Workshops that buy a plain-back chuck of 250 mm need to mount it on a lathe whose spindle ends in a size 8 short-taper flange (ISO 702-1, ASME B5.9). Recesses differ from chuck to chuck, so we want a semi-finished back plate: ready to fit on the spindle side, and left for the buyer to turn and drill on the chuck side. It must suit both A1-8 and A2-8 noses. A1 has extra tapped holes inside the nose; A2 has not.

The lathe is reversed and braked hard, among coolant and chips. The plate comes off and goes back many times, and the chuck must run true each time. One person lifts it on. Later chucks should be able to use the same plate.

We are a machine-tool accessory firm with CNC lathes, machining centres, grinders, saws, presses and a welding bay. We buy in castings, forgings, bar, cut plate, mouldings, heat treatment and coatings.

| Item | Target or limit |
|---|---|
| Volume | 1,200 a year |
| Spindle nose | taper 139.719 mm at the flange face, 7.125° a side, up to 17.46 mm long; flange 209.5 mm |
| Flange holes | four, 90° apart on 171.45 mm, for the lathe's M16 × 35 socket screws (head 24 × 16 mm, 200 N m) or 5/8-11; 20 mm of thread engaged |
| Drive button | 23.81 × 6.35 mm, same circle, 30° from a hole |
| Chuck | takes a boss 200 × 4.5 mm; M12 bolts on 224 mm |
| Bar passed | 65 mm |
| Depth the buyer can turn off | 18 mm, screw heads still 5 mm below |
| Envelope | 290 mm across, 65 mm long |
| Mass | 20 kg at most |
| Torque | 800 N m, twofold margin against slip |
| Radial load | 5 kN, 150 mm ahead of the chuck face |
| Speed | 2,000 rpm |
| Face run-out after refitting | 0.015 mm at most |
| Storage | six months indoors without rust |

The designer's answer:

## What the joint has to carry

The lathe's screws set the largest force. At 200 N m and a torque factor of 0.2, an M16 screw pulls 200 / (0.2 × 0.016) = 62.5 kN. Four give 250 kN.

The working loads are smaller: 800 N m of torque, and 5 kN with a lever of 150 mm plus the plate's own thickness. So the plate is mainly a clamped joint that must stay shut and go back to the same place. Strength matters most under the screw heads.

## Which flange holes to use, and where the heads go

| Choice | Option | Result |
|---|---|---|
| Screw circle | inner holes | A1 only; an A2 spindle has none |
| | **outer circle, 171.45** | fits both noses |
| Heads | near the chuck face, on long screws | no stock left to turn, and the lathe's M16 × 35 screws don't reach |
| | **deep in counterbores** | short screws, deep stock |
| Centring | clear cone, located on the face only | 0.02 of diametral play can already give 0.02 of radial run-out |
| | **cone just under the nose, closed onto the face** | cone centres, face squares |
| Outline | 290 across | adds about 5 kg: over 20 kg |
| | 65 thick | adds about 3.4 kg: just over 20 kg |
| | **260 × 55** | 16.9 kg |

With 20 mm of thread needed from a 35 mm screw, the iron under the head can be 15 at most. I take 13, which leaves 22 in the flange.

That fixes the thickness: 13 of grip, 16 of head, 5 of cover and 18 of stock make 52. I use 55, and the buyer can turn off 21. The counterbores are 42 deep.

The rim of 260 leaves 12 mm of iron outside an M12 thread on 224. It also stands 5 mm a side beyond a 250 chuck, so the buyer can skim it flush.

## A cone and a face that both bear

The cone is 139.71 at the seating face, 0.009 under the nose. At 7.125° a side the diameter changes 0.25 per mm, so the cone touches with the faces 0.009 / 0.25 = 0.036 mm apart. The screws pull that gap shut. The grinding range is 139.701 to 139.714, always under the nose.

The taper runs to a depth of 14.3. From there a straight wall, 136.1 across, drops into a groove 1 mm deep and 6.35 wide at its floor. The wall lies outside the line of the taper, so the grinding wheel runs out past its foot.

The recess floor is at 20.5, 3 mm clear of the longest nose. With no inner screws to support, it needs no close depth. The spare depth also lets a worn cone be restored by grinding the face: 0.04 off the face makes the cone's mouth 0.01 smaller.

The seating ring is 213 across and stands 1 mm proud of the outer band. It reaches past the 209.5 flange, and the outer band needs no grinding.

The bore is 72, which passes 65 bar with 3.5 a side.

## One position, and a stop against slip

A single pocket, 30° from a screw hole, takes the drive button. The screw holes repeat every 90° but the pocket doesn't, so the plate goes on one way only, as it was when its boss was turned.

The pocket is 24.2 across and 8 deep to the start of its drill point, against a button of 23.81 × 6.35. The screw holes are 18. If the joint slips, the button meets its pocket after 0.2 mm, while the M16 screws still have about 0.8 mm of room.

Friction carries the normal torque: 250 kN × 0.12 × 0.088 m = 2,640 N m. The cone takes part of the clamping force. In grey iron the tightest cone would cost about 440 N m of that. Ductile iron is up to 1.6 times as stiff, so I estimate 2,640 − 1.6 × 440 = 1,940 N m, still to be tested.

## The iron under the screw heads

The counterbores are 26 across for a 24 head. Each has a 0.76 radius in its corner and a 0.4 chamfer where the 18 hole meets the seat, to clear the fillet under the head. The head bears on a ring from 18.8 to 23.17 across, 144 mm²: 62,500 / 144 is about 435 MPa. Grey iron of the 250 class bears about twice that in compression, and so does ductile iron of the 600-3 grade.

| Material | Verdict |
|---|---|
| Aluminium | common grades yield well below 435 MPa under the heads |
| Steel disc | 18.4 kg finished, from a sawn blank of about 26 kg; long chips for the buyer |
| **Ductile iron, 600-3 grade** | more margin at the counterbore corners, but harder to feed in the mould |
| Grey iron, 250 class | short chips, good damping, easy to cast; weak in tension |

Grey iron would leave the counterbore corners no margin, so the plate is ductile iron (see the weak spots).

## From casting to ground fits

At 1,200 a year, in lots of 50 to 100, a pattern is justified. A casting brings the bore and recess roughly to shape.

| Piece and stage | Material and process | What it asks of the shape |
|---|---|---|
| Back plate, blank | ductile iron, sand cast, about 22 kg | 3 to 4 mm of stock, draft and rounded corners on the casting; screw holes left solid |
| Back plate, ageing | stress relieved before turning | a closed ring section that cools evenly |
| Back plate, turning | chuck side, part of the rim and bore first; then seat, cone and floor in one chucking | a plain rim to grip |
| Back plate, holes and groove | drilled and milled from both sides | a pocket that may end in a drill point; a corner radius that a bull-nose mill can cut |
| Back plate, grinding | cone and seating ring in one holding | run-out at the cone's foot, a raised ring |
| Back plate, finish | deburred, washed, oiled, wrapped | broken edges; no coating on the fits |

There are no bought parts in the product. The screws and button belong to the lathe, and the chuck's bolts to the chuck.

## Fitting it to the lathe

1. Wipe the nose and plate, set the pocket over the button and push the plate on.
2. Tighten the four screws crosswise to 200 N m with dry threads, or 150 if oiled.
3. Skim the chuck face and turn the boss to the measured recess.
4. Take the plate off, drill for the chuck's bolts and refit it.
5. Bolt on the chuck and check its run-out.

To remove the plate, take off the chuck and slacken the screws by three turns, then free the cone with a soft hammer before taking them out. Whenever the screws are out, a wooden cradle on the bed must carry the plate, or its 16.9 kg can drop on a hand or foot. A taper this steep sticks only lightly.

## Check against the brief

The cradle isn't part of the product, so the danger of a dropped plate stays open: the workshops must be asked whether they have one, or we must supply it.

| Target | Verdict |
|---|---|
| 1,200 a year | process suits the volume; not costed |
| Nose, A1-8 and A2-8 | met: cone 0.009 under, floor 3 mm clear |
| Flange holes and screws | met: four of 18 on 171.45 and 22 mm engaged; at 200 N m the counterbore corners have a margin of 360 / 180 = 2 against yield on average, by estimate, but their peak stress isn't shown (below) |
| Drive button | met: 0.39 play across, 1.65 in depth |
| Chuck | met: room for the 200 boss and for M12 on 224, with a thin boss wall (below) |
| Bar of 65 | met: 72 |
| 18 mm to turn off | met: 21 |
| 290 × 65 | met: 260 × 55 |
| 20 kg | met: 16.9 kg as sold |
| 800 N m, twofold | to be tested: 1,940 / 800 = about 2.4 times with the tightest cone, by estimate |
| 5 kN radial | met for the seat: 5 kN × 0.205 m = 1,025 N m takes less than 2 MPa off a seat pressure of about 11 or more, so the joint stays shut; fatigue of the counterbore corners, as the plate turns under this load, isn't shown (below) |
| 2,000 rpm | met for strength: rim speed 27 m/s, stress about 7,200 × 27² = 5 MPa; the buyer must balance it with the chuck first (below) |
| Run-out 0.015 | to be tested on a spindle |
| Six months' storage | to be tested with the oil and wrap |
| Reversing and braking | to be tested, as for the 800 N m: friction and button act both ways |
| Coolant and chips | fits wiped at each fitting; rust on the bare iron in use is to be tested |
| Later chucks | met for a 200 boss: 21 / 4.5 allows four bosses in all, so three after the first; under 197.5 the counterbores break through the boss's wall, so smaller recesses stay open until we know which chucks are meant |

The weak spots, which stay open until the steps named here are done:

- **Counterbore corners.** I estimate about 180 MPa averaged over the first millimetre, against some 170 for grey iron in a section this thick, which would leave no margin on paper. The plate is therefore cast in ductile iron of the 600-3 grade, which yields at about 360 MPa in this section, twice the 180. The local peak is higher: grey iron would have to rely on its low notch sensitivity, while ductile iron can yield there slightly. That peak, and its fatigue under the radial load, must be worked out before release; if it is too high, the grip can grow from 13 to 15. A first plate should then be dye-tested after repeated tightening. The casting needs more feeding than a grey one and costs more, and the buyer's turning takes longer.
- **Thin walls by the cone.** Only 4.6 mm separates each counterbore from the recess, and tightening draws the cone in slightly there. The four places are symmetric, so the centre should hold, which the run-out test must show. Between the pocket's chamfer and the cone's mouth the seat is 1.2 wide, so it must be kept free of knocks.
- **Boss wall.** The counterbores leave a 200 boss a wall of 1.3 at four places. The buyer should skim away their 0.5 edge break and keep the boss's lead-in to 0.3. Whether the wall bears a chuck being pushed on is still to be worked out.
- **Balance.** The empty pocket leaves about 33 g × 86 mm = 2,800 g mm. The button fills part of it, and the buyer still turns and drills the plate, so he balances it with the chuck.

design.py (build123d, millimetres) builds the pieces and their assembly, and ends with product, the parts list, where each made piece names the folder of its shop programs. Its other words: bodies: what moves as one, the first standing still; order: each copy with the way it comes from, and how far; stands: false if it is held, hung or bolted down; mounted: what a wall, door or bench holds; part_of: the larger machine; yearly: how many are made in a year; spec: the ratings, loads, sizes and flows of such a product.

FILE: design.py
"""Semi-finished lathe chuck back plate for a size 8 short-taper spindle nose (A1-8 or A2-8)."""
from math import cos, radians, sin, tan

from build123d import *


# Disc. The seating face is z = 0 and the spindle lies toward +z.
PLATE_D = 260
PLATE_T = 55  # the chuck side is flat, with stock for the boss that the buyer turns
RIM_CHAMFER = 1
SEAT_D = 213  # raised ring that bears on the spindle flange
SEAT_RISE = 1  # with a 45 degree flank
BORE_D = 72
EDGE_BREAK = 0.5  # mouths of cone, bore and counterbores

CONE_D = 139.71  # at the seating face, ground to 139.701 to 139.714: under the nose, so that cone and face both bear
CONE_ANGLE = 7.125  # a side
CONE_LENGTH = 14.3
RECESS_DEPTH = 20.5  # 17.46 at least for a plate on the outer bolt circle: the floor clears A1 and A2 noses
GROOVE_W = 6.35  # wheel run-out round the floor, milled in one lap instead of turned
GROOVE_DEPTH = 1  # with a 45 degree inner flank

# Outer bolt circle of the same standard, for the lathe's own socket screws: M16 x 35, or 5/8-11
BOLT_CIRCLE = 171.45
SCREW_COUNT = 4
SCREW_ANGLE = 30  # from the drive button to the first screw
SCREW_HOLE_D = 18
SCREW_MOUTH_D = 22.5
SCREW_GRIP = 13  # iron under a screw's head
COUNTERBORE_D = 26  # DIN 974-1, for ISO 4762 M16 heads; it leaves a wall of 1.3 in a chuck boss of 200
COUNTERBORE_FILLET = 0.762  # 0.03 in: rounds the loaded corner, and stays clear of the head
HEAD_CHAMFER = 0.4  # clears the 17.7 fillet under a head that stands 0.5 off centre

# Pocket to ISO 702-1, 24.2 +0.1, for the spindle's drive button of 23.81 x 6.35
POCKET_D = 24.2
POCKET_DEPTH = 8
POCKET_MOUTH_D = 28.5
POCKET_POINT = 140  # the drill's point

# Loads of use, where the buyer bolts on a chuck of 250
PRELOAD = 62500  # N a screw: 200 N m dry, 150 oiled; 435 MPa under a head, half of what this iron bears
CHUCK_BOLT_CIRCLE = 224
RADIAL_LOAD = 5000  # N, from chuck, work and cut
OVERHANG = 150  # of that load, ahead of the chuck face
TORQUE = 800  # N m

POCKET_POSE = 82


def cone_r(depth):
    """Radius of the taper at a depth under the seating face."""
    return CONE_D / 2 - depth * tan(radians(CONE_ANGLE))


def on_circle(diameter, angle, depth):
    """A point of the plate as it stands: on a circle about its axis, at a depth behind the seating face."""
    return [diameter / 2 * cos(radians(angle)), depth, PLATE_D / 2 + diameter / 2 * sin(radians(angle))]


RELIEF_R = cone_r(CONE_LENGTH)
GROOVE_R = RELIEF_R - GROOVE_W
GROOVE_Z = -RECESS_DEPTH - GROOVE_DEPTH
POINT_HEIGHT = POCKET_D / 2 / tan(radians(POCKET_POINT / 2))
SCREW_ANGLES = [SCREW_ANGLE + 360 * i / SCREW_COUNT for i in range(SCREW_COUNT)]


def seat_edges(plate):
    """The circles on the floors of the counterbores, from the smallest to the largest."""
    level = plate.edges().filter_by(GeomType.CIRCLE).filter_by_position(Axis.Z, -SCREW_GRIP - 0.01, -SCREW_GRIP + 0.01)
    return level.group_by(SortBy.RADIUS)


def make_back_plate():
    with BuildPart() as plate:
        # Disc with the raised seating ring
        with Locations((0, 0, -PLATE_T)):
            Cylinder(PLATE_D / 2, PLATE_T - SEAT_RISE, align=(Align.CENTER, Align.CENTER, Align.MIN))
        chamfer(plate.edges().filter_by(GeomType.CIRCLE), RIM_CHAMFER)
        with BuildSketch(Plane.XY.offset(-SEAT_RISE)):
            Circle(SEAT_D / 2 + SEAT_RISE)
        extrude(amount=SEAT_RISE, taper=45)

        # Taper, relief groove and floor
        with BuildSketch(Plane.XZ):
            Polygon(
                (0, 0),
                (0, -RECESS_DEPTH),
                (GROOVE_R - GROOVE_DEPTH, -RECESS_DEPTH),
                (GROOVE_R, GROOVE_Z),
                (RELIEF_R, GROOVE_Z),
                (RELIEF_R, -CONE_LENGTH),
                (cone_r(EDGE_BREAK), -EDGE_BREAK),
                (cone_r(EDGE_BREAK) + EDGE_BREAK, 0),
                align=None,
            )
        revolve(axis=Axis.Z, mode=Mode.SUBTRACT)

        # Through bore
        Hole(BORE_D / 2)
        chamfer(plate.edges(Select.LAST).filter_by(GeomType.CIRCLE), EDGE_BREAK)

        # Screw holes, counterbored from the chuck side
        with PolarLocations(BOLT_CIRCLE / 2, SCREW_COUNT, SCREW_ANGLE):
            CounterSinkHole(SCREW_HOLE_D / 2, SCREW_MOUTH_D / 2, counter_sink_angle=90)
            with Locations(Location((0, 0, -PLATE_T), (180, 0, 0))):
                CounterSinkHole(COUNTERBORE_D / 2, COUNTERBORE_D / 2 + EDGE_BREAK, PLATE_T - SCREW_GRIP, 90)

        # Seats of the heads: a radius in the corner, a chamfer at the hole
        fillet(seat_edges(plate)[-1], COUNTERBORE_FILLET)
        chamfer(seat_edges(plate)[0], HEAD_CHAMFER)

        # Drive button pocket
        with Locations((BOLT_CIRCLE / 2, 0, 0)):
            Hole(POCKET_D / 2, POCKET_DEPTH)
        mouth = plate.edges(Select.LAST).filter_by(GeomType.CIRCLE).sort_by(Axis.Z)[-1]
        chamfer(mouth, (POCKET_MOUTH_D - POCKET_D) / 2)
        with Locations((BOLT_CIRCLE / 2, 0, -POCKET_DEPTH - POINT_HEIGHT / 2)):
            Cone(0, POCKET_D / 2, POINT_HEIGHT, mode=Mode.SUBTRACT)
    return plate.part


if __name__ == "__main__":
    assembly = Compound(children=[
        Location((0, 0, PLATE_D / 2), (90, 0, POCKET_POSE)) * make_back_plate(),  # Back plate-1
    ])

TOP_BOLT, BOTTOM_BOLT = (on_circle(CHUCK_BOLT_CIRCLE, angle, PLATE_T) for angle in (90, -90))
PRYING = round(RADIAL_LOAD * OVERHANG / CHUCK_BOLT_CIRCLE)
DRIVING = round(2000 * TORQUE / CHUCK_BOLT_CIRCLE)

product = {
    "name": "Lathe chuck back plate, A1-8, semi-finished",
    "yearly": 1200,
    "pieces": {"Back plate": {"folder": "back_plate", "material": "ductile cast iron, 600-3 grade", "finish": "steel"}},
    "bodies": {"plate": ["Back plate-1"]},
    "order": [{"put": ["Back plate-1"]}],
    "stands": False,
    "mounted": ["Back plate-1"],  # on the lathe's spindle, with which it turns
    "part_of": "lathe",
    "spec": {
        "size": [PLATE_D, PLATE_T, PLATE_D],
        "grams": 16900,  # as sold, with the buyer's stock still on it
        "mates": [["Back plate-1", "A2-8 chuck", [0, 0, PLATE_D / 2], [0, -1, 0]]],  # the outer bolt circle
        "loads": [
            # The heads of the spindle screws
            *({"on": "Back plate-1", "newtons": PRELOAD, "way": [0, -1, 0],
               "at": on_circle(BOLT_CIRCLE, POCKET_POSE + angle, SCREW_GRIP)} for angle in SCREW_ANGLES),
            # Radial load, its tilting moment and the torque, put on only two of the chuck's bolts
            {"on": "Back plate-1", "newtons": RADIAL_LOAD, "way": [0, 0, -1], "at": TOP_BOLT},
            {"on": "Back plate-1", "newtons": PRYING, "way": [0, 1, 0], "at": TOP_BOLT},
            {"on": "Back plate-1", "newtons": PRYING, "way": [0, -1, 0], "at": BOTTOM_BOLT},
            {"on": "Back plate-1", "newtons": DRIVING, "way": [1, 0, 0], "at": TOP_BOLT},
        ],
    },
}
